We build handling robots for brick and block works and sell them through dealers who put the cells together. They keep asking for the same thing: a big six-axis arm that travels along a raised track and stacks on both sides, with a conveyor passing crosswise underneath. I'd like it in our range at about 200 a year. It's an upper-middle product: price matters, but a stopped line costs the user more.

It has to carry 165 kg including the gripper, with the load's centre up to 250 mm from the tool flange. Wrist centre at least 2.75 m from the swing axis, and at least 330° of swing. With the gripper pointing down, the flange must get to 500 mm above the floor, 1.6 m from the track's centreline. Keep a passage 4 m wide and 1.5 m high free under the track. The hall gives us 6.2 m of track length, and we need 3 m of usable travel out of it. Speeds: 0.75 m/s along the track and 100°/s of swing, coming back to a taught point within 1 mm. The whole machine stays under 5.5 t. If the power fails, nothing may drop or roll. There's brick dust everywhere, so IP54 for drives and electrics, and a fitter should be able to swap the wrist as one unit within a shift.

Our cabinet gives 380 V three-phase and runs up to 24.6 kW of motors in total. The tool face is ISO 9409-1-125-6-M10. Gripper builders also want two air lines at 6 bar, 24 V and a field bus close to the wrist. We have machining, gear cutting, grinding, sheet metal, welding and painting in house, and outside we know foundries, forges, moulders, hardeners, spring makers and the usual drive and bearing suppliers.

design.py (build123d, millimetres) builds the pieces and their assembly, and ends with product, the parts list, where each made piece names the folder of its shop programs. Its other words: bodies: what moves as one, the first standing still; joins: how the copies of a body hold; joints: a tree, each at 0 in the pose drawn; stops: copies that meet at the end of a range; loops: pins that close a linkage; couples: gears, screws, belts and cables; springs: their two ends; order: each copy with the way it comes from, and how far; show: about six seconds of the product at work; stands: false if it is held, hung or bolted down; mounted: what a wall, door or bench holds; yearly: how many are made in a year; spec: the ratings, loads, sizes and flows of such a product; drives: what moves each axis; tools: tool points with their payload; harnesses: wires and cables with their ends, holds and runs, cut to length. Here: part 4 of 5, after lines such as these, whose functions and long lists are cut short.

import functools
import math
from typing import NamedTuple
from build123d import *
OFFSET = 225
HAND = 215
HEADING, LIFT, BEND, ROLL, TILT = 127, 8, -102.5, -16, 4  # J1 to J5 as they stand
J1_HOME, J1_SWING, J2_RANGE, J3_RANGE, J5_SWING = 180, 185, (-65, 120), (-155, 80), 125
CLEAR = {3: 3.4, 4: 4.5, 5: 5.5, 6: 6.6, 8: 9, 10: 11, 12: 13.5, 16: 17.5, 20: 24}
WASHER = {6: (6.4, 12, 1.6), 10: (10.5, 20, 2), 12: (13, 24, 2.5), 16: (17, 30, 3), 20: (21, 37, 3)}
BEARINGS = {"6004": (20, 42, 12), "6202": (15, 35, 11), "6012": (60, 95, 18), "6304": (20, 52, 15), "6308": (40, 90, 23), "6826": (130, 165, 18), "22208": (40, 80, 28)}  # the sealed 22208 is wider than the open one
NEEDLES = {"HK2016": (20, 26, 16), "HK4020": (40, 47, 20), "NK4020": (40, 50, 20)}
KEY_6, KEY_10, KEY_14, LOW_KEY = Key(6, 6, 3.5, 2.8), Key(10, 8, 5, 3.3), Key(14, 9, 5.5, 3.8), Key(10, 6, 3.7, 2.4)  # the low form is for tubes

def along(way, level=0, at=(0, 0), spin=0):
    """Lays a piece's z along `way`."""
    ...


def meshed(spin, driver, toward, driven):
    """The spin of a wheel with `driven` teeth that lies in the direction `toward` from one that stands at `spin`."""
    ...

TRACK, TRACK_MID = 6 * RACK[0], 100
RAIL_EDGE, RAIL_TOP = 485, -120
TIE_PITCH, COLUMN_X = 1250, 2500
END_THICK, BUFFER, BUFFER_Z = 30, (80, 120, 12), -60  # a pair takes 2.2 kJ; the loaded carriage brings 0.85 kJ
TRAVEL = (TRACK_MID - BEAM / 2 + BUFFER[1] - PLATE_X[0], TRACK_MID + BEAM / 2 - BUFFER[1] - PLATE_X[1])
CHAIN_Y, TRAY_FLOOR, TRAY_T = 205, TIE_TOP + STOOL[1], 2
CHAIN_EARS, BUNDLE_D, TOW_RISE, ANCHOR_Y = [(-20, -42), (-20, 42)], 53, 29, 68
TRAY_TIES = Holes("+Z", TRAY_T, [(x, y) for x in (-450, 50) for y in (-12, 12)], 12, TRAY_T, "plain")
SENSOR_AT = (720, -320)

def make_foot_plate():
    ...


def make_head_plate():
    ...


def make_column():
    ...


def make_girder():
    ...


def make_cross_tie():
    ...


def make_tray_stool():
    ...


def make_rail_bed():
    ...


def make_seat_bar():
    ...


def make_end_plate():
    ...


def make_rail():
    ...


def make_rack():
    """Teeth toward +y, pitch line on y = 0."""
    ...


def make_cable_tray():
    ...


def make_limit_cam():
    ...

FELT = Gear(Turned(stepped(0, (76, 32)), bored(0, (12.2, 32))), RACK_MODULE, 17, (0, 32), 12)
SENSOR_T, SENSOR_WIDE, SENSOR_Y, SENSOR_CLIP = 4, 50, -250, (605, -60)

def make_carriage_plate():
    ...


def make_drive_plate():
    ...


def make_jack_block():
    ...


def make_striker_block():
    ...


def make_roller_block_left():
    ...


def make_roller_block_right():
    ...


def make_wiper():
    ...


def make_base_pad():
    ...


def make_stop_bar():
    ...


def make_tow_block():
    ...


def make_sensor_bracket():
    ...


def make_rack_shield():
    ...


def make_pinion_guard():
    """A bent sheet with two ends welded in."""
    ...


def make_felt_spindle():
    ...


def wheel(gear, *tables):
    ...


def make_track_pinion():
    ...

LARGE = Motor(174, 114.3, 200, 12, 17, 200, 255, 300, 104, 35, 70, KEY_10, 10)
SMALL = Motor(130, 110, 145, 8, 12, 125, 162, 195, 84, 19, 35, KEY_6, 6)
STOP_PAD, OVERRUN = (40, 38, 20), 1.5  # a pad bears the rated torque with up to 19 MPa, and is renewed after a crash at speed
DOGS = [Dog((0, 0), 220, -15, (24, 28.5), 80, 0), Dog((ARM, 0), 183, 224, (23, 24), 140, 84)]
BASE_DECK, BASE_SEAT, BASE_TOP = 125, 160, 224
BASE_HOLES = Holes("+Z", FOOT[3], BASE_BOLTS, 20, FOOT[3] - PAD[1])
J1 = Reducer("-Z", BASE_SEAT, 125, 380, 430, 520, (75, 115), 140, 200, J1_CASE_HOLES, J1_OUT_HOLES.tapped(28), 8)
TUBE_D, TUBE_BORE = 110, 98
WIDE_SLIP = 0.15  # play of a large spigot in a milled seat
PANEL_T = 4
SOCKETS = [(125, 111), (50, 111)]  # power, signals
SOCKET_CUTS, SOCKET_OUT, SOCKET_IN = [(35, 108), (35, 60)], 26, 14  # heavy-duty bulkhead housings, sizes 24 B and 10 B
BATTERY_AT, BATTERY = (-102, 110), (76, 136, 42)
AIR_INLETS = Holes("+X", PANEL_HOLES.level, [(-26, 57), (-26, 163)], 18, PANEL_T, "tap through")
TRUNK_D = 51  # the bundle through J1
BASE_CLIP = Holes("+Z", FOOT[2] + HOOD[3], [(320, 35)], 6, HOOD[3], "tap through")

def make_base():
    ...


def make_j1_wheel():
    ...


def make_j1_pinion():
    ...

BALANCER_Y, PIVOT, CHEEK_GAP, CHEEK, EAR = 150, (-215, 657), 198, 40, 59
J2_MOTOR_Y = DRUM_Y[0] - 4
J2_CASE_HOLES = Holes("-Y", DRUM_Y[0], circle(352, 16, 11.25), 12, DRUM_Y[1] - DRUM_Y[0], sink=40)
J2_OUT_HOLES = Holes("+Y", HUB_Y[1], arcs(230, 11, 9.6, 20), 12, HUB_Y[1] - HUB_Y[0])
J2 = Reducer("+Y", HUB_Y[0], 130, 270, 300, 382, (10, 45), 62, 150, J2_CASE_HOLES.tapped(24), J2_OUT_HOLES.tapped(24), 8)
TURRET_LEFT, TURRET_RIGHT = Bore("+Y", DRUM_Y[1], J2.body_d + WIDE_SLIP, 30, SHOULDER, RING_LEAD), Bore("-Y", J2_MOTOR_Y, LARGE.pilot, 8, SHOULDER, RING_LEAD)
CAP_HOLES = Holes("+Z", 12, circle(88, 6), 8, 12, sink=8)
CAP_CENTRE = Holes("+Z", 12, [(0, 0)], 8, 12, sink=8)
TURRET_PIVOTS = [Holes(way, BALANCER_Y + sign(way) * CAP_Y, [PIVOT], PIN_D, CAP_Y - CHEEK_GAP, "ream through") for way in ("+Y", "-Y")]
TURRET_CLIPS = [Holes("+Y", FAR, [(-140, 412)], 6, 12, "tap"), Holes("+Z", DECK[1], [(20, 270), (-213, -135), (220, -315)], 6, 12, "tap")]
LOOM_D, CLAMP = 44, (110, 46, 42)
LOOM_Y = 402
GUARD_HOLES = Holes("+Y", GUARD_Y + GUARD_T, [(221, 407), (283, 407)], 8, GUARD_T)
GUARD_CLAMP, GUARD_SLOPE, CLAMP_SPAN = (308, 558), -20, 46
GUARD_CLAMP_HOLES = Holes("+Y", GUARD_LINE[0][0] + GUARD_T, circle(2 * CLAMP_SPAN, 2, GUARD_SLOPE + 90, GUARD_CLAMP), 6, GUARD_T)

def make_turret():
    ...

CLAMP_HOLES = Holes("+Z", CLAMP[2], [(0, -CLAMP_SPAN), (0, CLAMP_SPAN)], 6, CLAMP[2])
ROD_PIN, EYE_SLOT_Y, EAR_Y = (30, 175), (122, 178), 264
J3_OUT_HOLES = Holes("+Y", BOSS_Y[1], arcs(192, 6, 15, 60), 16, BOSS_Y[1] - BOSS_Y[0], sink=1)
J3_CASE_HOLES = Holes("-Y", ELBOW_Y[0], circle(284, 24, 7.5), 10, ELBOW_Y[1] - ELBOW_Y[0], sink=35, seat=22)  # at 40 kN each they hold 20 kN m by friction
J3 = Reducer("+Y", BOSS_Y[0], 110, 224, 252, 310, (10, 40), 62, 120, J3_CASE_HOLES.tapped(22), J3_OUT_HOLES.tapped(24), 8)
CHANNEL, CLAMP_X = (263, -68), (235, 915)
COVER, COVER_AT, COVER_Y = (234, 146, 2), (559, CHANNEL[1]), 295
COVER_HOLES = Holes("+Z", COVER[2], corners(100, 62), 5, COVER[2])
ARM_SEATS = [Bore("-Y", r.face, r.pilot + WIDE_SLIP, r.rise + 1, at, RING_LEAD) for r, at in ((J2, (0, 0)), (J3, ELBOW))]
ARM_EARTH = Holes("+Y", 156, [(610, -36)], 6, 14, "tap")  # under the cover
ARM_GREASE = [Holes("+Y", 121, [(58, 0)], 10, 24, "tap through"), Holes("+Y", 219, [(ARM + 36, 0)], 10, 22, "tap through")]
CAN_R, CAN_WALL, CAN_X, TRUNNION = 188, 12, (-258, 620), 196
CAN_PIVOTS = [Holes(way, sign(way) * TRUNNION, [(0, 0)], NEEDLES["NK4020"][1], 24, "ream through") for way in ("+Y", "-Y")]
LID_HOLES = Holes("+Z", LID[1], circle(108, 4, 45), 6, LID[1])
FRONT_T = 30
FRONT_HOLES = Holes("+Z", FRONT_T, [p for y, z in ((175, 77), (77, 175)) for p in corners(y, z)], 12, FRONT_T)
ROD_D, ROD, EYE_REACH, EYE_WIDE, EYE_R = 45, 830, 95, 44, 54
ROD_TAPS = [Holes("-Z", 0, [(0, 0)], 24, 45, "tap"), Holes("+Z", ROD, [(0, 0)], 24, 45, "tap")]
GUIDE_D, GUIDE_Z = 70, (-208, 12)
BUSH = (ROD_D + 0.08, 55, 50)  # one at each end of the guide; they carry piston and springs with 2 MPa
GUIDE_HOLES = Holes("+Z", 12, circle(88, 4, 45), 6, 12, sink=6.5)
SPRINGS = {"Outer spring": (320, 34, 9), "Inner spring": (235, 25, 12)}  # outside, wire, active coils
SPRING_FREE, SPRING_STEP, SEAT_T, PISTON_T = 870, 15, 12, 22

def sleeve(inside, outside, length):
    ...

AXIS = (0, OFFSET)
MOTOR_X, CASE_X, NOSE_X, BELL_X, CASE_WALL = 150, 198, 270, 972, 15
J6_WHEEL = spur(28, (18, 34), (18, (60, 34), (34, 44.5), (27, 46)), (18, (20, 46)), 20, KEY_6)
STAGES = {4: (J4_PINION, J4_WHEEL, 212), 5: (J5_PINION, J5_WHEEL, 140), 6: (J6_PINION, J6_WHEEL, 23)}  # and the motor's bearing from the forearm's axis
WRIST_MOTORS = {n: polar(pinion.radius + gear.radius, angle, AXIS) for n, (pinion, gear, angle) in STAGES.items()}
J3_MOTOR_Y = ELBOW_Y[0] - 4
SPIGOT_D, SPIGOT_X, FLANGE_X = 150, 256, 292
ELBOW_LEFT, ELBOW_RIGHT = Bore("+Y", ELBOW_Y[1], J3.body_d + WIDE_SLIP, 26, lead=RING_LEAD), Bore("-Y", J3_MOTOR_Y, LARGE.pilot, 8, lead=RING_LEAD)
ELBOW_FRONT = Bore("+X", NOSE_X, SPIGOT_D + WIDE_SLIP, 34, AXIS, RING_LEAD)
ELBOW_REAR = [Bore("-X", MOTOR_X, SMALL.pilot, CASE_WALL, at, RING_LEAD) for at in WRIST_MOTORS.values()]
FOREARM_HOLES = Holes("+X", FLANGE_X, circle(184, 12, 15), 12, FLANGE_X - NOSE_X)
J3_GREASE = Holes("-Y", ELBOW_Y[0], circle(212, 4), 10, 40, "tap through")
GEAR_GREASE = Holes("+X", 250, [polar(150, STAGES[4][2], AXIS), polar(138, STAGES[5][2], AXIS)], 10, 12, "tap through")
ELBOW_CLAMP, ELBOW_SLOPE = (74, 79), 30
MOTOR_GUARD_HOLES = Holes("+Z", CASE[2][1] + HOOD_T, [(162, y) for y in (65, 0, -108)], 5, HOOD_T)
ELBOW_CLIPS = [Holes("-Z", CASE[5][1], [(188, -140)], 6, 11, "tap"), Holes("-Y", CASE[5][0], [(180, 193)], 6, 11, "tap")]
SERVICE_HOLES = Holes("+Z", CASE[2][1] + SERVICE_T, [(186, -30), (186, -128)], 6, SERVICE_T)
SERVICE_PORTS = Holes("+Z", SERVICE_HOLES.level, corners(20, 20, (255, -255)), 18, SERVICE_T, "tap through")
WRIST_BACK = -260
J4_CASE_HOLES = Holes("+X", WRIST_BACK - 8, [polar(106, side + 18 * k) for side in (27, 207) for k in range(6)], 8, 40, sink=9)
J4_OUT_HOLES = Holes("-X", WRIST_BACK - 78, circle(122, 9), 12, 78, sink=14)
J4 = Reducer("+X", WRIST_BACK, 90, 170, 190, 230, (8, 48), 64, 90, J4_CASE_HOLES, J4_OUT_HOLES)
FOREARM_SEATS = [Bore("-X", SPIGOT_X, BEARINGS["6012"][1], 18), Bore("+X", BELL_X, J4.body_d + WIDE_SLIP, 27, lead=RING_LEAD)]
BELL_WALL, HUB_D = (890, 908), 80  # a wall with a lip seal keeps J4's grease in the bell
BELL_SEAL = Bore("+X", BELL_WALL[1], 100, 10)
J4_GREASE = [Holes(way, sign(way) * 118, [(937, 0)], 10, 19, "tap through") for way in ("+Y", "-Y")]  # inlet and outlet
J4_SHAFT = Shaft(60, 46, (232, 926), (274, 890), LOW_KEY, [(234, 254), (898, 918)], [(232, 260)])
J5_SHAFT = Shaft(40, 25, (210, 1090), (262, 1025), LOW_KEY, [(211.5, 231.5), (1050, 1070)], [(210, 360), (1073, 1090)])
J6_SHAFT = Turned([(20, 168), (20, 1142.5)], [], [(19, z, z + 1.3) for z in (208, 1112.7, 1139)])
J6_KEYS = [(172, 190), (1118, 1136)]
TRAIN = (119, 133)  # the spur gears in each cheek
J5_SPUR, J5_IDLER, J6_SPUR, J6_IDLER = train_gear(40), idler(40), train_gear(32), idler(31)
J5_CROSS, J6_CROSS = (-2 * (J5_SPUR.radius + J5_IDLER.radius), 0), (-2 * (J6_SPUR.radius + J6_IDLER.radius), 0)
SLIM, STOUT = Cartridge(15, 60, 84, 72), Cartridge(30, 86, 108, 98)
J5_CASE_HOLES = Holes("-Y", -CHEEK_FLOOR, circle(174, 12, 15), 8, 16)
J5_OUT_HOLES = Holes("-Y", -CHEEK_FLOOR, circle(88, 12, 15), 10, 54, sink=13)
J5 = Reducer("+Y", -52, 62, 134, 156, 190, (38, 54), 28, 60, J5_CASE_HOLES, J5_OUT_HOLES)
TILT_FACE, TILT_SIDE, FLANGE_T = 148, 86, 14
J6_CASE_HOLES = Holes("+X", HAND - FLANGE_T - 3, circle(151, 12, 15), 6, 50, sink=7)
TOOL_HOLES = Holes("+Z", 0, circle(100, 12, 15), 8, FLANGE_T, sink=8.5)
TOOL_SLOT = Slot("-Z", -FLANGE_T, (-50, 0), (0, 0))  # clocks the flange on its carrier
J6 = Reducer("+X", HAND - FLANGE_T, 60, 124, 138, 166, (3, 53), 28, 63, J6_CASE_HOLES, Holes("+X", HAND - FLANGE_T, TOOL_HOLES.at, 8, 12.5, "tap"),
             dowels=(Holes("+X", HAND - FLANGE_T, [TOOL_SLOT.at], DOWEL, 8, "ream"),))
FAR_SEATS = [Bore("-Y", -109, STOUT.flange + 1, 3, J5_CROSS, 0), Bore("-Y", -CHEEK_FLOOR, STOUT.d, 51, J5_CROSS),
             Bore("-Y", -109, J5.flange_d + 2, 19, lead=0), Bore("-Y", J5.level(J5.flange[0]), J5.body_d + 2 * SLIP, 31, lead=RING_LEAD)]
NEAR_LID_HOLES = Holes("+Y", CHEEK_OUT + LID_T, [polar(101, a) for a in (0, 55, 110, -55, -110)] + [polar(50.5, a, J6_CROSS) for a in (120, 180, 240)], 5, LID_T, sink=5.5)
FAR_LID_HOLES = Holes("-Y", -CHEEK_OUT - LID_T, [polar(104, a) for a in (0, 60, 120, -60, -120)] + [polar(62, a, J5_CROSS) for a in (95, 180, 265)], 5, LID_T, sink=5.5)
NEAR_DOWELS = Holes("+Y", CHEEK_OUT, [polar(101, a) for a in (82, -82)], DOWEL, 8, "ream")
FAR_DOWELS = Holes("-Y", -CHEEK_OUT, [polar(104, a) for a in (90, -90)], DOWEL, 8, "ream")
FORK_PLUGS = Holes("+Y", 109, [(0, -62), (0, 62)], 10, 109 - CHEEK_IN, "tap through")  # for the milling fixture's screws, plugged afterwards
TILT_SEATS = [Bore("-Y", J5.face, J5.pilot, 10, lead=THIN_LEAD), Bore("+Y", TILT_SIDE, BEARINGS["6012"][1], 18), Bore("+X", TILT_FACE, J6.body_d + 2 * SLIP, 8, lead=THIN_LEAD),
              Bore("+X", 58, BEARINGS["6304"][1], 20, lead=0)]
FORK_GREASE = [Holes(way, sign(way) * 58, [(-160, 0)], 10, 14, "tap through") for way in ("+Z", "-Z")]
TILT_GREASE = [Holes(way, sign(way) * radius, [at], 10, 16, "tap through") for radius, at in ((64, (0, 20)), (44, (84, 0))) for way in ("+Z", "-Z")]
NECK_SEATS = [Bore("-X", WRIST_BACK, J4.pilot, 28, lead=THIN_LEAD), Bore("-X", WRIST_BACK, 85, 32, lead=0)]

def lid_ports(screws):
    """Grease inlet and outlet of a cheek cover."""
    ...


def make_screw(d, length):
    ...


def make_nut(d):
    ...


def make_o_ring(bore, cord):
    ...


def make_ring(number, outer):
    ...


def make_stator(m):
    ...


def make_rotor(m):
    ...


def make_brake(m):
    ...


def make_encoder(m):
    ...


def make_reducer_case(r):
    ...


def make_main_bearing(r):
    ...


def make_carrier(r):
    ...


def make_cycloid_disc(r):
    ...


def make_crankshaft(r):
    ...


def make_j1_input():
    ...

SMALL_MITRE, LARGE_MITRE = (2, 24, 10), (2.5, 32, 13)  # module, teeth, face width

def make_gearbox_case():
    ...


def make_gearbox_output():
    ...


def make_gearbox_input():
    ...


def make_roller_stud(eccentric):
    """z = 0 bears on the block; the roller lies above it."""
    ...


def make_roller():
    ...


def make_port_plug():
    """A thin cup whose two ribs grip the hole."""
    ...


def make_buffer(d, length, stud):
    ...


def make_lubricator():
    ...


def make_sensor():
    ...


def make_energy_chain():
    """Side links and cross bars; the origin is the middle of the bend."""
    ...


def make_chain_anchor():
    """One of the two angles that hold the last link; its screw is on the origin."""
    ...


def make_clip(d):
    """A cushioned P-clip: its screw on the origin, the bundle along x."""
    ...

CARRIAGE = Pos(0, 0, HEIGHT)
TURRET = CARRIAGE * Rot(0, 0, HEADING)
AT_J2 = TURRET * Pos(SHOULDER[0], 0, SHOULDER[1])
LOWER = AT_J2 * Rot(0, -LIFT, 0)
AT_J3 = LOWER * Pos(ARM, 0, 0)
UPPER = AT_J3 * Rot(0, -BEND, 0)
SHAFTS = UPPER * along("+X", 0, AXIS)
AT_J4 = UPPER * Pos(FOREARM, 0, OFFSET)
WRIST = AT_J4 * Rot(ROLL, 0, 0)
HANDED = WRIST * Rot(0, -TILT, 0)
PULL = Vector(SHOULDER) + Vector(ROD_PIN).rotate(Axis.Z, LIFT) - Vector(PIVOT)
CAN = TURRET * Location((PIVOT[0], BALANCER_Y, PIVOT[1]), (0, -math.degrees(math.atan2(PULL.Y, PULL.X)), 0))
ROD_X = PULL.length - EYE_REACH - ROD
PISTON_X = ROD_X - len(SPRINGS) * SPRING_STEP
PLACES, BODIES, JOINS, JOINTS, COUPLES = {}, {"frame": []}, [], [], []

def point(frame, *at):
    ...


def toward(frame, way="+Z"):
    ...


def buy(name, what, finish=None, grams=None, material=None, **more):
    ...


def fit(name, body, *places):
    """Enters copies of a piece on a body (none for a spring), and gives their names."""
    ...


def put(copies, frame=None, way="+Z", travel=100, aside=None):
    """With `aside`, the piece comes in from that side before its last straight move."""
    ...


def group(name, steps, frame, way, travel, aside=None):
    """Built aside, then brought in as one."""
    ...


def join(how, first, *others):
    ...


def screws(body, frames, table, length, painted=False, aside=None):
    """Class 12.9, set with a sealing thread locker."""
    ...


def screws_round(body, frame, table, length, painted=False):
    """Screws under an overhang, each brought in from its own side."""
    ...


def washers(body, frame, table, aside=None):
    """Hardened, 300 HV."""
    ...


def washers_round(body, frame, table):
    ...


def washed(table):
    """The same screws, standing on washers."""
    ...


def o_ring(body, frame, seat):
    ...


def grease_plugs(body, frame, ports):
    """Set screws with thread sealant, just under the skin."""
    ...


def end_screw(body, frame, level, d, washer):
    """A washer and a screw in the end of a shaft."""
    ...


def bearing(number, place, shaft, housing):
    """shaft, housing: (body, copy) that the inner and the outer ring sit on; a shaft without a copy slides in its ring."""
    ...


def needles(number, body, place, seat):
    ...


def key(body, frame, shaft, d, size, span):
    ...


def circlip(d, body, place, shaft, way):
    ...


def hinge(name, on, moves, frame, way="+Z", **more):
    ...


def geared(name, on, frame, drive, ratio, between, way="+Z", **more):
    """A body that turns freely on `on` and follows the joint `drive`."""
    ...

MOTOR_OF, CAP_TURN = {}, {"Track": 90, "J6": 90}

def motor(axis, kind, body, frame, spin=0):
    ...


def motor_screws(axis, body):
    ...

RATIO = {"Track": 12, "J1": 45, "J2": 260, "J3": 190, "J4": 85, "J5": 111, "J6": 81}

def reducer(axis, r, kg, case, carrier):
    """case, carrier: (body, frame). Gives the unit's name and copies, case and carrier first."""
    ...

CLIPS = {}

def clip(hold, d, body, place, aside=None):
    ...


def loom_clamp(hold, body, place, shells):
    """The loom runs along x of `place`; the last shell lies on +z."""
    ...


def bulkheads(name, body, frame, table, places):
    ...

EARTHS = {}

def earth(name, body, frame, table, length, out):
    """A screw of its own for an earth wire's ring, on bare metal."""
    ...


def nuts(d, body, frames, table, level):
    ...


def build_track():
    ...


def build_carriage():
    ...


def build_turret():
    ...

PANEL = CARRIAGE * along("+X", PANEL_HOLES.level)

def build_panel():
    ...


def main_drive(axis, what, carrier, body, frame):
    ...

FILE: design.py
def build_arm():
    what2, shoulder = reducer("J2", J2, 62, ("turret", AT_J2), ("lower arm", LOWER))
    what3, elbow = reducer("J3", J3, 38, ("elbow", UPPER), ("lower arm", AT_J3))
    pads = fit(buy("Stop pad", "polyurethane buffer pad {} x {} x {}, 95 Shore A".format(*STOP_PAD), "black rubber", material="rubber"), "lower arm", *[LOWER * dog.flank(side) for dog in DOGS for side in (-1, 1)])
    join("glue", "Lower arm-1", *pads)
    arm = [put(fit("Lower arm", "lower arm", LOWER)), put(pads, LOWER, "-Y", 45), *[o_ring("lower arm", LOWER, seat) for seat in ARM_SEATS],
           earth("lower arm", "lower arm", LOWER, ARM_EARTH, 12, "-X"), *[screws("lower arm", LOWER, plug, 12, True) for plug in ARM_GREASE]]
    housing = [put(fit("Elbow housing", "elbow", UPPER)), o_ring("elbow", UPPER, ELBOW_LEFT), o_ring("elbow", UPPER, ELBOW_RIGHT), put(elbow, UPPER, "+Y", 120),
               washers("elbow", UPPER, J3_CASE_HOLES), screws("elbow", UPPER, washed(J3_CASE_HOLES), 100), screws("elbow", UPPER, J3_GREASE, 12, True), screws("elbow", UPPER, GEAR_GREASE, 12, True),
               *main_drive("J3", what3, elbow[1], "elbow", UPPER * along("+Y", J3_MOTOR_Y))]
    return [o_ring("turret", TURRET, TURRET_LEFT), o_ring("turret", TURRET, TURRET_RIGHT), put(shoulder, TURRET, "+Y", 130), screws("turret", AT_J2, J2_CASE_HOLES, 120),
            *main_drive("J2", what2, shoulder[1], "turret", AT_J2 * along("+Y", J2_MOTOR_Y, spin=180)),
            *group("lower arm", arm, LOWER, "+Y", 100), screws("lower arm", LOWER, J2_OUT_HOLES, 65),
            *group("elbow", housing, UPPER, "-Y", 100), screws("lower arm", AT_J3, J3_OUT_HOLES, 70)]


def mitre(name, size, body, place):
    return fit(buy(name, f"carburised mitre gear, module {size[0]}, {size[1]} teeth, bore {40 if 'tube' in name else 20}", "steel", material="steel"), body, place)


def shim(d, body, place):
    """It goes on from +z of `place`."""
    return put(fit(buy(f"Shim {d}", f"shim ring, bore {d}, from a set of 0.2 to 0.8", "steel", material="steel"), body, place), place, "+Z", 50)


def cartridge(axis, c, body, frame, spin):
    """A mitre gear on its shaft and bearings, pushed into a cheek; then its spur gear."""
    turn = frame * Rot(0, 0, spin)
    housing, shaft = fit(f"{axis} cartridge", "wrist", frame), fit(f"{axis} cross shaft", body, turn)
    rings = [bearing("6004", frame * Pos(0, 0, z), (body, *shaft), ("wrist", *housing)) for z in (c.toe + 25, 100)]
    gear = mitre("Small mitre gear", SMALL_MITRE, body, turn) if c is SLIM else mitre("Large mitre gear", LARGE_MITRE, body, turn)
    steps = [put(housing), put(rings[0], frame, "-Z", 30), put(shaft, frame, "+Z", 130), put(rings[1], frame, "+Z", 50),
             shim(20, body, frame * along("-Z", c.toe + 25)), *[key(body, turn, *shaft, 20, KEY_6, span) for span in c.keys],
             put(gear, frame, "-Z", 40), circlip(20, body, turn * Pos(0, 0, c.toe - 1.2), *shaft, "-Z")]
    return [*group(f"{body} cartridge", steps, frame, "+Z", 140), screws("wrist", frame, c.screws, 16),
            put(fit(f"{axis} spur", body, turn), frame, "+Z", 40), circlip(20, body, turn * Pos(0, 0, TRAIN[1]), *shaft, "+Z")]


def covered(side, axis, table, dowels, cross, spin):
    """A cheek cover with the idler on its pin."""
    frame = WRIST * along(table.way, 0, (cross[0] / 2, 0))
    body = f"{axis} idler"
    cover, pin, gear = fit(f"{side} cheek cover", "wrist", WRIST), fit("Idler pin", "wrist", frame), fit(body, body, frame * Rot(0, 0, spin))
    pegs = fit(buy("Dowel 5x14", "ISO2338 5x14"), "wrist", *[WRIST * along(dowels.way, dowels.level, at) * Pos(0, 0, -8) for at in dowels.at])
    join("press", *pin, *cover)
    join("press", "Wrist fork-1", *pegs)
    join("glue", "Wrist fork-1", *cover)  # a liquid gasket, which seals and can be parted
    wheel_set = [put(gear), put(bearing("6202", frame * Pos(0, 0, 120.5), ("wrist", *pin), (body, *gear)), frame, "-Z", 30)]
    steps = [put(cover), put(pin, frame, "-Z", 30), *group(body, wheel_set, frame, "-Z", 30), circlip(15, "wrist", frame * Pos(0, 0, 119.5), *pin, "-Z")]
    return frame, [put(pegs, frame, "+Z", 20), *group(f"{side} cover", steps, frame, "+Z", 50), screws("wrist", WRIST, table, 16, True), screws("wrist", WRIST, lid_ports(table), 12, True)]

def build_wrist():
    """Wrist, shafts and forearm, built from the hand backward."""
    rolled, stage, root = SHAFTS * Rot(0, 0, ROLL), Pos(0, 0, MOTOR_X), UPPER * Pos(0, 0, OFFSET)
    spins = {}
    for axis, size, gear, between in (("J5", LARGE_MITRE, J5_SPUR, J5_IDLER), ("J6", SMALL_MITRE, J6_SPUR, J6_IDLER)):
        first = 180 / size[1]
        second = meshed(first, gear.teeth, 0, between.teeth)
        spins[axis] = first, second, meshed(second, between.teeth, 0, gear.teeth)
    # hand
    what, sixth = reducer("J6", J6, 7, ("hand", HANDED), ("flange", HANDED))
    last, tool = HANDED * along("+X", spin=180 / SMALL_MITRE[1] - spins["J6"][2] - TILT), HANDED * along("+X", HAND)
    sixth += fit(buy("J6 input shaft", what, "steel", 600, "steel"), "J6 input", last)
    dowel = fit(buy("Dowel 5x14", "ISO2338 5x14"), "flange", tool * Pos(*TOOL_SLOT.at, -FLANGE_T - 8))
    join("press", sixth[1], *dowel)  # on the bench, with the carrier's back on a ring anvil
    unit = [put(sixth), put(dowel, tool, "+Z", 20), put(bearing("6304", last * Pos(0, 0, 40), ("J6 input", sixth[-1]), ("hand", "Tilt housing-1")), last, "-Z", 60),
            shim(20, "J6 input", last * along("-Z", SLIM.toe + 25)), key("J6 input", last, sixth[-1], 20, KEY_6, SLIM.keys[0]),
            put(mitre("Small mitre gear", SMALL_MITRE, "J6 input", last), last, "-Z", 40), circlip(20, "J6 input", last * Pos(0, 0, SLIM.toe - 1.2), sixth[-1], "-Z")]
    hand = [put(fit("Tilt housing", "hand", HANDED)), put(bearing("6012", WRIST * along("+Y", TILT_SIDE - 18), ("wrist",), ("hand", "Tilt housing-1")), WRIST, "+Y", 30),
            o_ring("hand", HANDED, TILT_SEATS[2]), *group("J6 reducer", unit, last, "+Z", 150), screws("hand", HANDED, J6_CASE_HOLES, 55),
            o_ring("hand", HANDED, TILT_SEATS[0]), *grease_plugs("hand", HANDED, TILT_GREASE), put(fit("Tool flange", "flange", tool), tool), screws("flange", tool, TOOL_HOLES, 16)]
    # the two inner shafts
    inner, middle = fit("J6 shaft", "J6 shaft", rolled), fit("J5 shaft", "J5 shaft", rolled)
    large, small = mitre("Large tube mitre gear", LARGE_MITRE, "J5 shaft", WRIST * along("-X", J5_CROSS[0])), mitre("Small mitre gear", SMALL_MITRE, "J6 shaft", WRIST * along("-X", J6_CROSS[0]))
    join("press", *middle, "J5 wheel-1")
    join("glue", *middle, *large)  # retaining compound; keys carry the torque
    (_, rear), (front, _) = J5_SHAFT.seats
    (_, stop, _), (_, _, back), (_, toe, _) = J6_SHAFT.grooves
    core = [put(middle), put(needles("HK2016", "J5 shaft", rolled * along("-Z", rear), *middle), rolled, "-Z", 160), put(needles("HK2016", "J5 shaft", rolled * Pos(0, 0, front), *middle), rolled, "+Z", 30),
            put(bearing("6308", rolled * Pos(0, 0, J5_SHAFT.shoulders[1]), ("J5 shaft", *middle), ("wrist", "Wrist fork-1")), rolled),
            shim(40, "J5 shaft", rolled * Pos(0, 0, J5_SHAFT.shoulders[1] + BEARINGS["6308"][2])),
            key("J5 shaft", rolled, *middle, 40, LOW_KEY, J5_SHAFT.keys[1]), put(large, rolled), put(inner, rolled, "-Z", 1000),
            circlip(20, "J6 shaft", rolled * Pos(0, 0, back - 1.2), *inner, "+Z"), shim(20, "J6 shaft", rolled * Pos(0, 0, back)),
            key("J6 shaft", rolled, *inner, 20, KEY_6, J6_KEYS[1]), put(small, rolled), circlip(20, "J6 shaft", rolled * Pos(0, 0, toe), *inner, "+Z")]
    # fork
    what, fifth = reducer("J5", J5, 9, ("wrist", WRIST), ("hand", HANDED))
    fed, crossing5, crossing6, centre = WRIST * along("-Y", spin=spins["J5"][2]), WRIST * along("-Y", 0, J5_CROSS), WRIST * along("+Y", 0, J6_CROSS), WRIST * along("+Y")
    fifth += fit(buy("J5 input shaft", what, "steel", 280, "steel"), "J5 input", fed)
    steps = [put(fit("Wrist fork", "wrist", WRIST)), screws("wrist", WRIST, FORK_PLUGS, 12), *grease_plugs("wrist", WRIST, FORK_GREASE),
             *group("inner shafts", core, WRIST, "-X", 140), *group("hand", hand, HANDED, "+X", 220),
             o_ring("wrist", WRIST, FAR_SEATS[3]), put(fifth, WRIST, "-Y"), screws("wrist", WRIST, J5_CASE_HOLES, 30), screws("hand", HANDED, J5_OUT_HOLES, 55),
             *cartridge("J5", STOUT, "J5 cross", crossing5, spins["J5"][0]), put(fit("J5 spur", "J5 input", fed), fed, "+Z", 40), circlip(20, "J5 input", fed * Pos(0, 0, TRAIN[1]), fifth[-1], "+Z"),
             *cartridge("J6", SLIM, "J6 cross", crossing6, spins["J6"][0]), *cartridge("J6", SLIM, "J6 centre", centre, spins["J6"][2])]
    idler5, far = covered("Far", "J5", FAR_LID_HOLES, FAR_DOWELS, J5_CROSS, spins["J5"][1])
    idler6, near = covered("Near", "J6", NEAR_LID_HOLES, NEAR_DOWELS, J6_CROSS, spins["J6"][1])
    # J4 and the forearm
    what, fourth = reducer("J4", J4, 15, ("elbow", AT_J4), ("wrist", WRIST))
    fourth += fit(buy("J4 input hub", what, "steel", 1300, "steel"), "J4 shaft", SHAFTS)
    outer = fit("J4 shaft", "J4 shaft", SHAFTS)
    join("press", *outer, "J4 wheel-1")
    join("glue", *outer, fourth[-1])  # retaining compound; the key carries the torque
    tube = [put(outer), put(needles("HK4020", "J4 shaft", SHAFTS * Pos(0, 0, J4_SHAFT.seats[0][1] - 20), *outer), SHAFTS, "-Z", 40), key("J4 shaft", SHAFTS, *outer, 60, LOW_KEY, J4_SHAFT.keys[1])]
    seal = fit(buy("J4 seal", f"radial shaft seal {HUB_D} x {BELL_SEAL.d} x {BELL_SEAL.depth}, FKM", "black rubber", 45, "rubber"), "elbow", SHAFTS * Pos(0, 0, BELL_SEAL.level - BELL_SEAL.depth))
    join("press", *seal, "Forearm-1")
    casting = [put(fit("Forearm", "elbow", root)), put(seal, SHAFTS), *grease_plugs("elbow", root, J4_GREASE)]
    steps += [*far, *near, {**o_ring("wrist", WRIST, NECK_SEATS[0]), "travel": 900}, put(fourth, SHAFTS, "-Z", 900), screws("wrist", WRIST, J4_OUT_HOLES, 80), *group("outer shaft", tube, SHAFTS, "-Z", 800),
              {**o_ring("elbow", root, FOREARM_SEATS[1]), "from": toward(UPPER, "-X"), "travel": 850},
              *group("forearm casting", casting, SHAFTS, "-Z", 850), *screws_round("elbow", AT_J4, J4_CASE_HOLES, 45),
              put(bearing("6012", SHAFTS * Pos(0, 0, SPIGOT_X), ("J4 shaft", *outer), ("elbow", "Forearm-1")), SHAFTS, "-Z", 130),
              key("J4 shaft", SHAFTS, *outer, 60, LOW_KEY, J4_SHAFT.keys[0]), key("J5 shaft", rolled, *middle, 40, LOW_KEY, J5_SHAFT.keys[0]),
              put(fit("J4 wheel", "J4 shaft", SHAFTS * stage), SHAFTS, "-Z"), put(fit("J5 wheel", "J5 shaft", rolled * stage), SHAFTS, "-Z"),
              circlip(20, "J6 shaft", rolled * Pos(0, 0, stop), *inner, "-Z"), put(bearing("6004", SHAFTS * Pos(0, 0, stop - 12), ("J6 shaft", *inner), ("J5 shaft", "J5 wheel-1")), SHAFTS, "-Z"),
              key("J6 shaft", rolled, *inner, 20, KEY_6, J6_KEYS[0]), put(fit("J6 wheel", "J6 shaft", rolled * stage), SHAFTS, "-Z"),
              *end_screw("J6 shaft", UPPER * along("-X", MOTOR_X + J6_WHEEL.span[0], AXIS), 0, 6, 25)]
    # J4 also turns the J5 and J6 trains, and J5 the J6 train, and their motors follow; each couple holds its own axis only
    geared("J4 shaft", "elbow", SHAFTS * Pos(0, 0, SPIGOT_X), "J4", RATIO["J4"], [fourth[-1], fourth[1]], unit=True)
    geared("J5 input", "wrist", fed, "J5", RATIO["J5"], [fifth[-1], fifth[1]], unit=True)
    geared("J5 idler", "wrist", idler5, "J5 input", -J5_SPUR.teeth / J5_IDLER.teeth, ["J5 idler-1", "J5 spur-2"])
    geared("J5 cross", "wrist", crossing5, "J5 idler", -J5_IDLER.teeth / J5_SPUR.teeth, ["J5 spur-1", "J5 idler-1"])
    geared("J5 shaft", "wrist", WRIST * along("-X", WRIST_BACK), "J5 cross", -1, [*large, "Large mitre gear-1"])
    geared("J6 input", "hand", last, "J6", RATIO["J6"], [sixth[-1], sixth[1]], unit=True)
    geared("J6 centre", "hand", centre, "J6 input", -1, ["Small mitre gear-4", "Small mitre gear-1"])
    geared("J6 idler", "wrist", idler6, "J6 centre", -J6_SPUR.teeth / J6_IDLER.teeth, ["J6 idler-1", "J6 spur-2"])
    geared("J6 cross", "wrist", crossing6, "J6 idler", -J6_IDLER.teeth / J6_SPUR.teeth, ["J6 spur-1", "J6 idler-1"])
    geared("J6 shaft", "wrist", WRIST * along("-X", WRIST_BACK), "J6 cross", -1, [*small, "Small mitre gear-3"])
    steps = [*[o_ring("elbow", UPPER, seat) for seat in (ELBOW_FRONT, *ELBOW_REAR)], *group("forearm", steps, UPPER, "+X", 150),
             *washers_round("elbow", root, FOREARM_HOLES), *screws_round("elbow", root, washed(FOREARM_HOLES), 45, True)]
    for n, (pinion, gear, angle) in STAGES.items():
        axis, facing = f"J{n}", 90 if n == 6 else 180
        frame = UPPER * along("+X", MOTOR_X, WRIST_MOTORS[n], facing)
        spin = meshed(0 if n == 4 else ROLL, gear.teeth, angle, pinion.teeth) - facing
        drive = [put(motor(axis, "Wrist", "elbow", frame, spin)), put(fit(f"{axis} pinion", f"{axis} rotor", frame * Rot(0, 0, spin)), frame, "+Z", 50), *end_screw(f"{axis} rotor", frame, SMALL.reach + 1, 6, 25)]
        geared(f"{axis} rotor", "elbow", frame, f"{axis} shaft", -gear.teeth / pinion.teeth, [f"{axis} pinion-1", f"{axis} wheel-1"], "+Z" if n == 4 else "-Z")
        steps += [*group(f"{axis} drive", drive, frame, "-Z", *((50, "+X") if n == 6 else (100,))), motor_screws(axis, "elbow")]
    return steps


def capped(name, body, frame):
    """A pin under its keeper cap."""
    steps = [put(fit(name, body, frame)), put(fit("Pin cap", body, frame), frame, "+Z", 20), screws(body, frame, CAP_CENTRE, 16)]
    return [*group(f"pin {len(PLACES['Pin cap'])}", steps, frame, "+Z", 210 if name == "Rod pin" else 70), screws(body, frame, CAP_HOLES, 16)]


def build_balancer():
    axis, front, lid = CAN * along("+X"), CAN * along("+X", CAN_X[1]), CAN * along("-X", CAN_X[0])
    guide, eye = front * Pos(0, 0, FRONT_T), CAN * along("+Y", 0, (PULL.length, 0))
    rod = [put(fit("Balancer rod", "rod", axis * Pos(0, 0, ROD_X))), put(fit(buy("Stud M24x120", "ROD M24x120"), "rod", axis * Pos(0, 0, ROD_X + 40)), axis, "-Z", 50),
           put(fit("Piston", "rod", axis * Pos(0, 0, PISTON_X)), axis, "-Z"), nuts(24, "rod", [axis], ROD_TAPS[1], PISTON_X - PISTON_T)]
    name = buy("Rod bush", "self-lubricating bronze bush with graphite plugs 45 x 55 x 50", "bronze", material="bronze")
    bushes = [put(fit(name, "can", guide * along(way, end) * Pos(0, 0, -BUSH[2])), guide, way, 60) for way, end in zip(("-Z", "+Z"), GUIDE_Z)]
    join("press", "Rod guide-1", "Rod bush-1", "Rod bush-2")
    steps = [put(fit("Balancer can", "can", CAN)), *[put(needles("NK4020", "can", CAN * along(h.way, h.level) * Pos(0, 0, -NEEDLES["NK4020"][2]), "Balancer can-1"), CAN, h.way, 30) for h in CAN_PIVOTS],
             *group("rod", rod, axis, "+Z", 700), *[put(fit(name, None, axis * Pos(0, 0, PISTON_X + SPRING_STEP * k)), axis, "+Z", 850) for k, name in enumerate(SPRINGS)],
             put(fit("Spring seat", "can", CAN * along("-X", CAN_X[1] - SEAT_T)), axis, "+Z", 300), put(fit("Front plate", "can", front), axis, "+Z", 300), screws("can", front, FRONT_HOLES, 50),
             *group("rod guide", [put(fit("Rod guide", "can", guide)), *bushes], axis, "+Z", 450), screws("can", guide, GUIDE_HOLES, 16),
             put(fit(buy("Stud M24x72", "ROD M24x72"), "rod", axis * Pos(0, 0, ROD_X + ROD + 32)), axis, "+Z", 50), put(fit("Rod eye", "rod", eye), axis, "+Z", 50),
             put(bearing("22208", eye * Pos(0, 0, -BEARINGS["22208"][2] / 2), ("lower arm",), ("rod", "Rod eye-1")), eye, "+Z", 50),
             put(fit("Eye spacer", "lower arm", eye * along("-Z", -BEARINGS["22208"][2] / 2)), eye, "-Z", 30),
             put(fit("Can lid", "can", lid), lid, "+Z", 20), screws("can", lid, LID_HOLES, 12, True)]
    join("glue", "Balancer rod-1", "Stud M24x120-1", "Stud M24x72-1")  # thread locker
    join("glue", "Rod eye-1", "Stud M24x72-1")
    join("glue", "Nut M24-1", "Stud M24x120-1")
    return [*group("balancer", steps, CAN, "+Z", 400), *[s for seat in TURRET_PIVOTS for s in capped("Pivot pin", "turret", TURRET * along(seat.way, seat.level, PIVOT))],
            *capped("Rod pin", "lower arm", LOWER * along("+Y", EAR_Y, ROD_PIN))]


def build_dress():
    """Guards and clamps of the loom."""
    held = TURRET * along("-Y", LOOM_Y, GUARD_CLAMP, GUARD_SLOPE)
    guard = [put(fit("Loom guard", "turret", TURRET)), *loom_clamp("guard", "turret", held, 2), screws("turret", TURRET, GUARD_CLAMP_HOLES, 100, True), nuts(6, "turret", [TURRET], GUARD_CLAMP_HOLES, LOOM_Y - CLAMP[2])]
    steps = [*group("guard", guard, TURRET, "+Y", 100), screws("turret", TURRET, GUARD_HOLES, 16, True)]
    for hold, x in zip(("root", "tip"), CLAMP_X):
        place = LOWER * along("+Y", CHANNEL[0], (x, CHANNEL[1]))
        steps += [*loom_clamp(hold, "lower arm", place, 1), screws("lower arm", place, CLAMP_HOLES, 50, True)]
    cover, under = LOWER * along("+Y", COVER_Y, COVER_AT), UPPER * along("+X", NOSE_X + CLAMP[2], ELBOW_CLAMP, ELBOW_SLOPE)
    return [*steps, put(fit("Arm cover", "lower arm", cover), cover), screws("lower arm", cover, COVER_HOLES, 10, True),
            *loom_clamp("elbow", "elbow", under, 2), screws("elbow", under, CLAMP_HOLES, 100, True),
            put(fit("Motor guard", "elbow", UPPER), UPPER, "+Z", 220), screws("elbow", UPPER, MOTOR_GUARD_HOLES, 10, True)]


def build_clips():
    wall, deck = TURRET_CLIPS
    seal = fit(buy("Loom seal", f"split cable seal of closed-cell EPDM, 260 x 110 x 6, for a loom of {TRUNK_D}", "black rubber", material="rubber"), "carriage", CARRIAGE)
    join("glue", "Base-1", *seal)  # putty fills the gaps between the cables
    return [put(fit("Service plate", "elbow", UPPER), UPPER), screws("elbow", UPPER, SERVICE_HOLES, 12, True),
            bulkheads("Tool socket", "elbow", UPPER, SERVICE_PORTS, SERVICE_PORTS.at[:2]), bulkheads("Air union", "elbow", UPPER, SERVICE_PORTS, SERVICE_PORTS.at[2:]),
            put(seal, CARRIAGE, "+Z", 12, "+X"),
            *clip("base", TRUNK_D, "carriage", CARRIAGE * along("+Z", BASE_CLIP.level, BASE_CLIP.at[0], 180), (-1, 0, 0.3)),
            *clip("top", TRUNK_D, "turret", TURRET * along(wall.way, wall.level, wall.at[0], 180)),
            *[s for hold, d, at, spin in zip(("deck", "side", "neck"), (LOOM_D, 26, 22), deck.at, (0, 90, 0)) for s in clip(hold, d, "turret", TURRET * along("+Z", deck.level, at, spin))],
            *[s for hold, d, h, spin in zip(("case", "rear"), (LOOM_D, 28), ELBOW_CLIPS, (-90, 0)) for s in clip(hold, d, "elbow", UPPER * along(h.way, h.level, h.at[0], spin))]]


JOINTS.append({"name": "Track", "type": "slide", "on": "frame", "moves": "carriage", "at": point(CARRIAGE, 0, 0, RAIL_TOP), "axis": [1, 0, 0], "range": list(TRAVEL)})
# The track, J2 and J3 have buffered hard stops, and J1 has the taps for a stop that the user sets; the wrist axes end by software.
# The links move unguarded: the cell's fence keeps people out. The controller keeps the arm off the beams and the track motor.
hinge("J1", "carriage", "turret", TURRET * Pos(0, 0, BASE_TOP), range=[J1_HOME - HEADING + side * J1_SWING for side in (-1, 1)])
hinge("J2", "turret", "lower arm", AT_J2, "-Y", range=[a - LIFT for a in J2_RANGE])
hinge("J3", "lower arm", "elbow", AT_J3, "-Y", range=[a - BEND for a in J3_RANGE])
hinge("J4", "elbow", "wrist", AT_J4 * Pos(WRIST_BACK, 0, 0), "+X", range=[-360 - ROLL, 360 - ROLL])
hinge("J5", "wrist", "hand", WRIST, "-Y", range=[-J5_SWING - TILT, J5_SWING - TILT])
hinge("J6", "hand", "flange", HANDED * Pos(HAND, 0, 0), "+X", range=[-360, 360])
hinge("can", "turret", "can", CAN, "-Y", range=[-17, 2])
JOINTS.append({"name": "rod", "type": "slide", "on": "can", "moves": "rod", "at": point(CAN, CAN_X[1], 0, 0), "axis": toward(CAN, "+X"), "range": [-185, 164]})
ORDER = [*build_track(), *build_carriage(),
         *group("robot", [*build_turret(), *build_arm(), *build_wrist(), *build_clips(), *build_dress(), *build_panel(), *build_balancer()], CARRIAGE, "+Z", 1200),
         *washers_round("carriage", CARRIAGE, BASE_HOLES),
         *screws_round("carriage", CARRIAGE, washed(BASE_HOLES), 70)]

# ================================================================ wiring
# The cabinet holds the amplifiers, the 24 V supply and the stop board, and is left out.
# 380 V three-phase, one amplifier an axis: track 7 A, J1 to J3 20 A (50 A peak), J4 to J6 8 A (20 A peak), at 1.5 N m an ampere on the arm; cores U, V, W and PE.
# 24 V, 7 A: one brake output of 1 A an axis, in the motor's cable, and the track's limit sensor, which opens at a cam, as a broken wire would.
# 5 V, 1.4 A: seven serial encoders on screened pairs; the farthest loses 0.16 V. 6 V from the cells on the base, through the battery board, keeps the arm's counts.
# The stop buttons and gate switches open two contactors ahead of the amplifiers and drop all seven brakes.
# The cabinet fuses each rail. Frame, carriage, base and lower arm have an earth wire each; the motors' PE cores earth turret and elbow.
# Two air lines, 24 V and a field bus for the tool run from the cabinet through the chain and the base to the elbow.
# Through J1 the torsion cables lie loose and greased in a sleeve, untwisted at the middle of the swing.
ARM_AXES = [f"J{n}" for n in range(1, 7)]
AMPS = {"Track": 7, "J1": 9, "J2": 16, "J3": 14, "J4": 5, "J5": 5, "J6": 5}  # what flows without end: in the working cycle, or with the payload held in the worst pose
CORE_MM2 = {"Track": 2.5, "J1": 4, "J2": 4, "J3": 4, "J4": 1.5, "J5": 1.5, "J6": 1.5}
CABLE_D = {1.5: 10.5, 2.5: 12, 4: 13}  # over four such cores and a brake pair
MOTOR_PINS = (1, 2, 6, 3, 4, 5)  # U, V, W, PE and the brake in a 6-pole M23 power socket, whose third place is the earth contact
TWIST = 360  # degrees a metre, each way, that the cables through J1 are made for
ENCODER_CORES = [("+5V", "red 0.5 mm2", 0.2), ("0V", "black 0.5 mm2", 0.2), ("D+", "green", 0.02), ("D-", "yellow", 0.02), ("VBAT", "pink", 0.001), ("GND", "grey", 0.001)]
TOOL_CABLES = [("5x1.5 robot cable", 10.5, "power", "tool power", 24, 4, [("US+", "brown"), ("US-", "blue"), ("UA+", "black"), ("UA-", "grey"), ("TOOL PE", "green-yellow")]),
               ("4x1.0 screened twisted-pair robot cable", 12, "signal", "tool bus", 36, 0.2, [("V+", "red"), ("V-", "black"), ("CAN H", "white"), ("CAN L", "blue")])]
# The power socket: pins 1 to 12 (40 A, 4 mm2) feed J1 to J3, 13 to 32 (16 A) the wrist and the tool, 33 to 44 (10 A) the brakes; 45 and 46 are its frame's leading earth contacts.
HOODS = {"power": {"by": "heavy-duty 46", "amps": 40, "mm2": 4}, "signal": {"by": "heavy-duty 42", "amps": 10, "mm2": 2.5}}
CABINET_X = TRACK_MID - TRACK / 2  # the cables go on from here
LOOM = "grey braid"


def power_cores(axis):
    """(net, mm2, colour, amps) of the phases, the earth and the brake."""
    size = CORE_MM2[axis]
    return [*((f"{axis} {phase}", size, colour, AMPS[axis]) for phase, colour in zip("UVW", ("brown", "black", "grey"))),
            (f"{axis} PE", size, "green-yellow", 0), (f"{axis} BRAKE+", 0.5, "red", 1), (f"{axis} BRAKE-", 0.5, "blue", 1)]


def encoder_cable(axis, start, end, first, last, count=6):
    """first, last: the pins that come before this cable's at its two ends."""
    return {"kind": "6x0.25 screened twisted-pair robot cable", "d": 7 if start == "cabinet" else 8, "from": start, "to": end,
            "cores": [[net if k > 4 else f"{axis} {net}", str(first + k), str(last + k), colour, amps] for k, (net, colour, amps) in enumerate(ENCODER_CORES[:count], 1)]}


def pins_after(pin, count=6):
    return range(pin + 1, pin + count + 1)


def socket_pins(n):
    """The pins of the arm's motor n, counted from 0, in the power socket."""
    return [*pins_after(4 * n, 4), *pins_after(32 + 2 * n, 2)]


def motor_cable(axis, start, end, first, last):
    """first, last: the pins of its cores at its two ends."""
    cores = power_cores(axis)
    return {"kind": f"6x{cores[0][1]} screened {'chain' if start == 'cabinet' else 'robot'} cable 600 V", "d": CABLE_D[CORE_MM2[axis]], "from": start, "to": end,
            "cores": [[net, str(a), str(b), f"{colour} {size} mm2", amps] for a, b, (net, size, colour, amps) in zip(first, last, cores)]}


def torsion_rated(cable):
    return cable | {"kind": f"{cable['kind']} torsion-rated to {TWIST} degrees a metre"}


def hose(start, end, colour):
    return {"kind": f"{colour} PU hose", "finish": f"{colour} plastic", "d": 12, "from": start, "to": end}


def tool_cable(row, start, end, first, last):
    kind, d, *_, amps, cores = row
    return {"kind": kind, "d": d, "from": start, "to": end, "cores": [[net, str(first + k), str(last + k), colour, amps] for k, (net, colour) in enumerate(cores, 1)]}


def motor_ends(axis):
    m, frame, parts = MOTOR_OF[axis]
    cap = frame * Rot(0, 0, CAP_TURN.get(axis, 0))
    mouth, out = ((m.square / 2 + 18, 0, 30 - m.body), "+X") if m is LARGE else ((m.square / 2 + 15, 0, -55), "-Z")
    return {f"{axis} power": {"on": parts[0], "by": "M23 6", "at": point(frame, *mouth), "out": toward(frame, out), "keyed": "axis label and length"},
            f"{axis} encoder": {"on": parts[3], "by": "M12 8", "at": point(cap, m.cap_d / 2 + 10, 0, -m.brake - 17), "out": toward(cap, "+X"), "keyed": "axis label and length"}}


def breakout(frame, at, way):
    return {"at": point(frame, *at), "along": toward(frame, way)}


def run(start, length, end, frame=None, *via, cover="braid"):
    return {"via": [start, length, *(point(frame, *at) for at in via), end], **({"cover": cover} if cover else {})}


def arm_harness():
    ends = {name: {"on": "Connector panel-1", "drawn": f"{name.title()} socket-1", **HOODS[name], "keyed": "size",
                   "at": point(PANEL, *at, -SOCKET_IN), "out": toward(PANEL, "-Z")} for name, at in zip(("power", "signal"), SOCKETS)}
    ends |= {"board": {"board": "Battery board-1", "ref": "J2"}, "earth": EARTHS["base"], "arm earth": EARTHS["lower arm"]}
    for axis in ARM_AXES:
        ends |= motor_ends(axis)
    for k, at in enumerate(AIR_INLETS.at, 1):
        ends[f"air {k} in"] = {"on": f"Air union-{k + 2}", "by": "fitting", "at": point(PANEL, *at, -20), "out": toward(PANEL, "-Z")}
    ports = {"tool power": "Tool socket-1", "tool bus": "Tool socket-2", "air 1": "Air union-1", "air 2": "Air union-2"}
    for (name, on), at in zip(ports.items(), SERVICE_PORTS.at):
        ends[name] = {"on": on, "by": "fitting" if "air" in name else "lead", "at": point(UPPER, *at, SERVICE_PORTS.level - 20), "out": toward(UPPER, "-Z")}
    holds = {name: CLIPS[name] for name in ("base", "top", "deck", "side", "neck", "guard", "root", "tip", "elbow", "case", "rear")}
    holds |= {"inlet": breakout(CARRIAGE, (366, 0, 56), "-X"), "fan": breakout(TURRET, (-204, -12, 440), (-3, 1, -0.4)), "at J1": breakout(TURRET, (-245, -205, 354), "-Y"),
              "at J2": breakout(TURRET, (380, -300, 430), (1, 0, 1)), "at J3": breakout(UPPER, (220, -189, 69.5), "-Y"),
              "at tool": breakout(UPPER, (255, -252, 165), "+Z"), "at wrist": breakout(UPPER, (50, -190, 226), "-X"), "at cover": breakout(LOWER, (500, *CHANNEL), "+X")}
    runs = [run("power", 195, "inlet", cover=None), run("signal", 147, "inlet", cover=None), run("board", 140, "signal", CARRIAGE, (425, 15, 135), cover=None), run("inlet", 46.1, "base"),
            run("air 1 in", 113, "inlet", cover=None), run("air 2 in", 172, "inlet", cover=None), run("earth", 160, "inlet", cover=None),
            run("base", 770, "top", CARRIAGE, (110, 0, 55), (10, 0, 130), (0, 0, 330), cover="sleeve"), run("top", 66, "fan"),
            run("fan", 250, "side", TURRET, (-285, -30, 395)), run("side", 70.5, "at J1"),
            run("at J1", 320, "J1 power", TURRET, (-265, -255, 450), (-230, -205, 545)), run("at J1", 440, "J1 encoder", TURRET, (-255, -275, 480), (-190, -210, 640), cover=None),
            run("at J1", 525, "neck", TURRET, (-130, -308, 350), (90, -308, 350)), run("neck", 195, "at J2"),
            run("at J2", 240, "J2 power", TURRET, (480, -304, 550)), run("at J2", 325, "J2 encoder", TURRET, (520, -390, 550), cover=None),
            run("fan", 540, "deck", TURRET, (-245, 120, 385), (-150, 285, 355)), run("deck", 410, "guard", TURRET, (165, 315, 415), (225, 365, 510)),
            run("guard", 738, "root", TURRET, (430, 392, 520), (560, 355, 430), (650, 325, 420), (810, 278, 490), cover=LOOM),
            run("root", 265, "at cover", cover=LOOM), run("at cover", 415, "tip", cover=LOOM), run("at cover", 170, "arm earth", cover=None),
            run("tip", 655, "elbow", LOWER, (1020, 270, -125), (1045, 262, -260), (1085, 200, -335), cover=LOOM),
            run("elbow", 255, "case", UPPER, (295, -30, 55)), run("case", 49, "at J3"),
            run("at J3", 470, "J3 power", UPPER, (250, -310, 65), (340, -280, 25), (270, -205, 0)), run("at J3", 235, "J3 encoder", UPPER, (200, -285, 30), cover=None),
            run("at J3", 129, "at tool"), *[run("at tool", 186, name, cover=None) for name in ports], run("at tool", 125, "rear"), run("rear", 135, "at wrist"),
            run("at wrist", 450, "J4 power", UPPER, (-70, -215, 245), (-130, -220, 192), (-70, -205, 138)), run("at wrist", 275, "J4 encoder", UPPER, (-25, -255, 200), cover=None),
            run("at wrist", 440, "J5 power", UPPER, (-65, -175, 208), (-125, -165, 260), (-65, -160, 315)), run("at wrist", 235, "J5 encoder", UPPER, (-30, -235, 262), cover=None),
            run("at wrist", 395, "J6 power", UPPER, (-55, -110, 226), (-55, -10, 276), (-20, 35, 316)), run("at wrist", 210, "J6 encoder", UPPER, (-34, -130, 232), cover=None)]
    wires = [[net, f"board.{2 * n + k}", f"signal.{6 * n + 4 + k}", f"AWG24 {colour}", amps] for n in range(6) for k, (net, colour, amps) in enumerate(ENCODER_CORES[4:], 1)]
    wires += [["PE", f"power.{pin}", f"{end}.1", "2.5 mm2 green-yellow flex 600 V"] for pin, end in ((45, "arm earth"), (46, "earth"))]
    cables = [torsion_rated(cable) for n, axis in enumerate(ARM_AXES)
              for cable in (motor_cable(axis, "power", f"{axis} power", socket_pins(n), MOTOR_PINS), encoder_cable(axis, "signal", f"{axis} encoder", 6 * n, 0))]
    cables += [*[hose(f"air {k} in", f"air {k}", "grey") for k in (1, 2)], *[torsion_rated(tool_cable(row, *row[2:5], 0)) for row in TOOL_CABLES]]
    return {"name": "Arm", "after": CLIPS["rear"]["by"], "ends": ends, "holds": holds, "runs": runs, "wires": wires, "cables": cables}


def battery_harness():
    ends = {"cells": {"on": "Battery case-1", "by": "lead", "at": point(PANEL, *BATTERY_AT, -PANEL_T - 5), "out": toward(PANEL, "-Z")}, "board": {"board": "Battery board-1", "ref": "J1"}}
    return {"name": "Battery", "after": "Battery case-1", "ends": ends, "runs": [run("cells", 110, "board", CARRIAGE, (440, -72, 110), cover="twisted")],
            "wires": [["+6V", "cells.1", "board.1", "AWG24 red", 0.01], ["GND", "cells.2", "board.2", "AWG24 black", 0.01]]}

def track_harness():
    lying = TRAY_FLOOR + TRAY_T + BUNDLE_D / 2 + 1
    ends = {name: {"on": f"{name.title()} socket-1", **HOODS[name], "keyed": "size",
                   "at": point(PANEL, *at, SOCKET_OUT), "out": toward(PANEL), "row": [0, 0, 1]} for name, at in zip(("power", "signal"), SOCKETS)}
    ends |= motor_ends("Track") | {"cabinet": {"by": "open", "at": point(CARRIAGE, CABINET_X, CHAIN_Y, lying), "out": [1, 0, 0]}, "earth": EARTHS["carriage"],
                                   "sensor": {"on": "Limit sensor-1", "by": "M12 4", "at": point(CARRIAGE, SENSOR_AT[0], SENSOR_Y + 45, SENSOR_AT[1]), "out": [0, 1, 0]}}
    for k, at in enumerate(AIR_INLETS.at, 1):
        ends[f"air {k}"] = {"on": f"Air union-{k + 2}", "by": "fitting", "at": point(PANEL, *at, 22), "out": toward(PANEL)}
    ties = [TRACK_MID + TIE_PITCH * k + x for k in (-1.5, -0.5) for x, _ in TRAY_TIES.at[::2]]
    holds = {f"tie {k + 1}": {"tie": f"Cable tray-{k // 2 + 1}", **breakout(CARRIAGE, (x, CHAIN_Y, lying), "+X")} for k, x in enumerate(ties)}
    holds |= {"tow": CLIPS["tow"], "under": CLIPS["under"], "drive": CLIPS["drive"],
              "below": breakout(CARRIAGE, (752, 202, -72), (-5, -0.5, 2)), "above": breakout(CARRIAGE, (680, 172, 15), (-1.4, -1.2, 4))}
    runs = [{"via": ["cabinet", 389.4, "tie 1", 500, "tie 2", 750, "tie 3", 500, "tie 4"], "cover": "spiral"},
            {"via": ["tie 4", 3578, "tow"], "chain": True}, run("tow", 110, "below", cover=None), run("below", 121, "above", cover=None),
            run("above", 170, "power", cover=None), run("above", 210, "signal", cover="ties"),
            run("above", 350, "air 1", CARRIAGE, (640, 45, 60), cover=None), run("above", 400, "air 2", CARRIAGE, (665, 50, 150), cover=None),
            run("above", 235, "earth", cover=None), run("above", 450, "drive", CARRIAGE, (720, 170, 130), (860, 190, 70), cover="ties"),
            run("drive", 480, "Track power", CARRIAGE, (915, -30, 100), (915, 0, 250), cover=None), run("drive", 690, "Track encoder", CARRIAGE, (960, -70, 50), (1095, -225, 310), cover=None),
            run("below", 430, "under", CARRIAGE, (540, 100, -55), cover=None), run("under", 405, "sensor", CARRIAGE, (705, -90, -160), (720, -105, -295), cover=None)]
    cables = [cable for n, axis in enumerate(ARM_AXES) for cable in (motor_cable(axis, "cabinet", "power", pins_after(12 * n), socket_pins(n)), encoder_cable(axis, "cabinet", "signal", 12 * n + 6, 6 * n, 4))]
    cables += [motor_cable("Track", "cabinet", "Track power", pins_after(72), MOTOR_PINS), encoder_cable("Track", "cabinet", "Track encoder", 78, 0),
               {"kind": "3x0.34 chain cable", "d": 5, "from": "cabinet", "to": "sensor", "cores": [["+24V", "85", "1", "brown", 0.05], ["0V", "86", "3", "blue", 0.05], ["LIMIT", "87", "2", "white", 0.02]]}]
    cables += [*[hose("cabinet", f"air {k}", "black") for k in (1, 2)], *[tool_cable(row, "cabinet", row[2], 90 + 5 * k, row[4]) for k, row in enumerate(TOOL_CABLES)]]
    wires = [["PE", "cabinet.88", "power.46", "2.5 mm2 green-yellow flex 600 V"], ["PE", "cabinet.89", "earth.1", "6 mm2 green-yellow flex 600 V"],
             ["PE", "cabinet.90", "power.45", "2.5 mm2 green-yellow flex 600 V"]]
    return {"name": "Track", "ends": ends, "holds": holds, "runs": runs, "wires": wires, "cables": cables}


def earth_harness():
    _, y, z = EARTHS["frame"]["at"]
    return {"name": "Frame earth", "ends": {"cabinet": {"by": "open", "at": [CABINET_X, y, z + 4], "out": [1, 0, 0]}, "earth": EARTHS["frame"]},
            "runs": [run("cabinet", 185, "earth", cover=None)], "wires": [["PE", "cabinet.1", "earth.1", "6 mm2 green-yellow"]]}


def placed(name, piece):
    return [place * piece for place in PLACES[name]]


if __name__ == "__main__":
    assembly = Compound(children=[
        *placed("Foot plate", make_foot_plate()),  # Foot plate
        *placed("Column", make_column()),  # Column
        *placed("Head plate", make_head_plate()),  # Head plate
        *placed("Girder", make_girder()),  # Girder
        *placed("Cross tie", make_cross_tie()),  # Cross tie
        *placed("Tray stool", make_tray_stool()),  # Tray stool
        *placed("Rail bed", make_rail_bed()),  # Rail bed
        *placed("End plate", make_end_plate()),  # End plate
        *placed("Screw M20x65", make_screw(20, 65)),  # Screw M20x65
        *placed("Nut M20", make_nut(20)),  # Nut M20
        *placed("Seat bar", make_seat_bar()),  # Seat bar
        *placed("Rail", make_rail()),  # Rail
        *placed("Screw M12x55", make_screw(12, 55)),  # Screw M12x55
        *placed("Rack", make_rack()),  # Rack
        *placed("Screw M10x40", make_screw(10, 40)),  # Screw M10x40
        *placed("Cable tray", make_cable_tray()),  # Cable tray
        *placed("Screw M6x12", make_screw(6, 12)),  # Screw M6x12
        *placed("Limit cam", make_limit_cam()),  # Limit cam
        *placed("Track buffer", make_buffer(*BUFFER)),  # Track buffer
        *placed("Energy chain", make_energy_chain()),  # Energy chain
        *placed("Chain anchor", make_chain_anchor()),  # Chain anchor
        *placed("Screw M6x16", make_screw(6, 16)),  # Screw M6x16
        *placed("Nut M6", make_nut(6)),  # Nut M6
        *placed("Roller block left", make_roller_block_left()),  # Roller block left
        *placed("Cam roller stud", make_roller_stud(eccentric=False)),  # Cam roller stud
        *placed("Cam roller", make_roller()),  # Cam roller
        *placed("Roller nut", make_nut(30)),  # Roller nut
        *placed("Eccentric cam roller stud", make_roller_stud(eccentric=True)),  # Eccentric cam roller stud
        *placed("Eccentric cam roller", make_roller()),  # Eccentric cam roller
        *placed("Wiper", make_wiper()),  # Wiper
        *placed("Washer M6", sleeve(*WASHER[6])),  # Washer M6
        *placed("Roller block right", make_roller_block_right()),  # Roller block right
        *placed("Felt spindle", make_felt_spindle()),  # Felt spindle
        *placed("Felt pinion", wheel(FELT)),  # Felt pinion
        *placed("End washer 25", sleeve(CLEAR[6], 25, 3)),  # End washer 25
        *placed("Carriage plate", make_carriage_plate()),  # Carriage plate
        *placed("Sensor bracket", make_sensor_bracket()),  # Sensor bracket
        *placed("Limit sensor", make_sensor()),  # Limit sensor
        *placed("Sensor nut", make_nut(18)),  # Sensor nut
        *placed("Striker block", make_striker_block()),  # Striker block
        *placed("Rack shield", make_rack_shield()),  # Rack shield
        *placed("Screw M12x80", make_screw(12, 80)),  # Screw M12x80
        *placed("Cable clip 19", make_clip(19)),  # Cable clip 19
        *placed("Cable clip 5", make_clip(5)),  # Cable clip 5
        *placed("Gearbox case", make_gearbox_case()),  # Gearbox case
        *placed("Gearbox output", make_gearbox_output()),  # Gearbox output
        *placed("Gearbox input", make_gearbox_input()),  # Gearbox input
        *placed("Track pinion", make_track_pinion()),  # Track pinion
        *placed("End washer 60", sleeve(CLEAR[10], 60, 4)),  # End washer 60
        *placed("Screw M10x25", make_screw(10, 25)),  # Screw M10x25
        *placed("Track motor stator", make_stator(LARGE)),  # Track motor stator
        *placed("Track motor rotor", make_rotor(LARGE)),  # Track motor rotor
        *placed("Track motor brake", make_brake(LARGE)),  # Track motor brake
        *placed("Track motor encoder", make_encoder(LARGE)),  # Track motor encoder
        *placed("Port plug", make_port_plug()),  # Port plug
        *placed("Screw M16x35", make_screw(16, 35)),  # Screw M16x35
        *placed("Lubricator", make_lubricator()),  # Lubricator
        *placed("Tow block", make_tow_block()),  # Tow block
        *placed("Screw M6x45", make_screw(6, 45)),  # Screw M6x45
        *placed("Cable clip 53", make_clip(53)),  # Cable clip 53
        *placed("Drive plate", make_drive_plate()),  # Drive plate
        *placed("Washer M16", sleeve(*WASHER[16])),  # Washer M16
        *placed("Screw M16x50", make_screw(16, 50)),  # Screw M16x50
        *placed("Jack block", make_jack_block()),  # Jack block
        *placed("Screw M8x25", make_screw(8, 25)),  # Screw M8x25
        *placed("Screw M12x35", make_screw(12, 35)),  # Screw M12x35
        *placed("Pinion guard", make_pinion_guard()),  # Pinion guard
        *placed("Base pad", make_base_pad()),  # Base pad
        *placed("Stop bar", make_stop_bar()),  # Stop bar
        *placed("J1 reducer case", make_reducer_case(J1)),  # J1 reducer case
        *placed("J1 reducer carrier", make_carrier(J1)),  # J1 reducer carrier
        *placed("J1 main bearing", make_main_bearing(J1)),  # J1 main bearing
        *placed("J1 cycloid disc", make_cycloid_disc(J1)),  # J1 cycloid disc
        *placed("J1 crankshaft", make_crankshaft(J1)),  # J1 crankshaft
        *placed("J1 centre gear", make_j1_input()),  # J1 centre gear
        *placed("Main motor stator", make_stator(LARGE)),  # Main motor stator
        *placed("Main motor rotor", make_rotor(LARGE)),  # Main motor rotor
        *placed("Main motor brake", make_brake(LARGE)),  # Main motor brake
        *placed("Main motor encoder", make_encoder(LARGE)),  # Main motor encoder
        *placed("J1 pinion", make_j1_pinion()),  # J1 pinion
        *placed("End washer 44", sleeve(CLEAR[10], 44, 4)),  # End washer 44
        *placed("J1 seal", sleeve(TUBE_D - WIDE_SLIP, 140, 12)),  # J1 seal
        *placed("Turret", make_turret()),  # Turret
        *placed("O-ring 430x2", make_o_ring(430, 2)),  # O-ring 430x2
        *placed("J1 wheel", make_j1_wheel()),  # J1 wheel
        *placed("Bearing 6826 inner", make_ring("6826", outer=False)),  # Bearing 6826 inner
        *placed("Bearing 6826 outer", make_ring("6826", outer=True)),  # Bearing 6826 outer
        *placed("Screw M12x45", make_screw(12, 45)),  # Screw M12x45
        *placed("Base", make_base()),  # Base
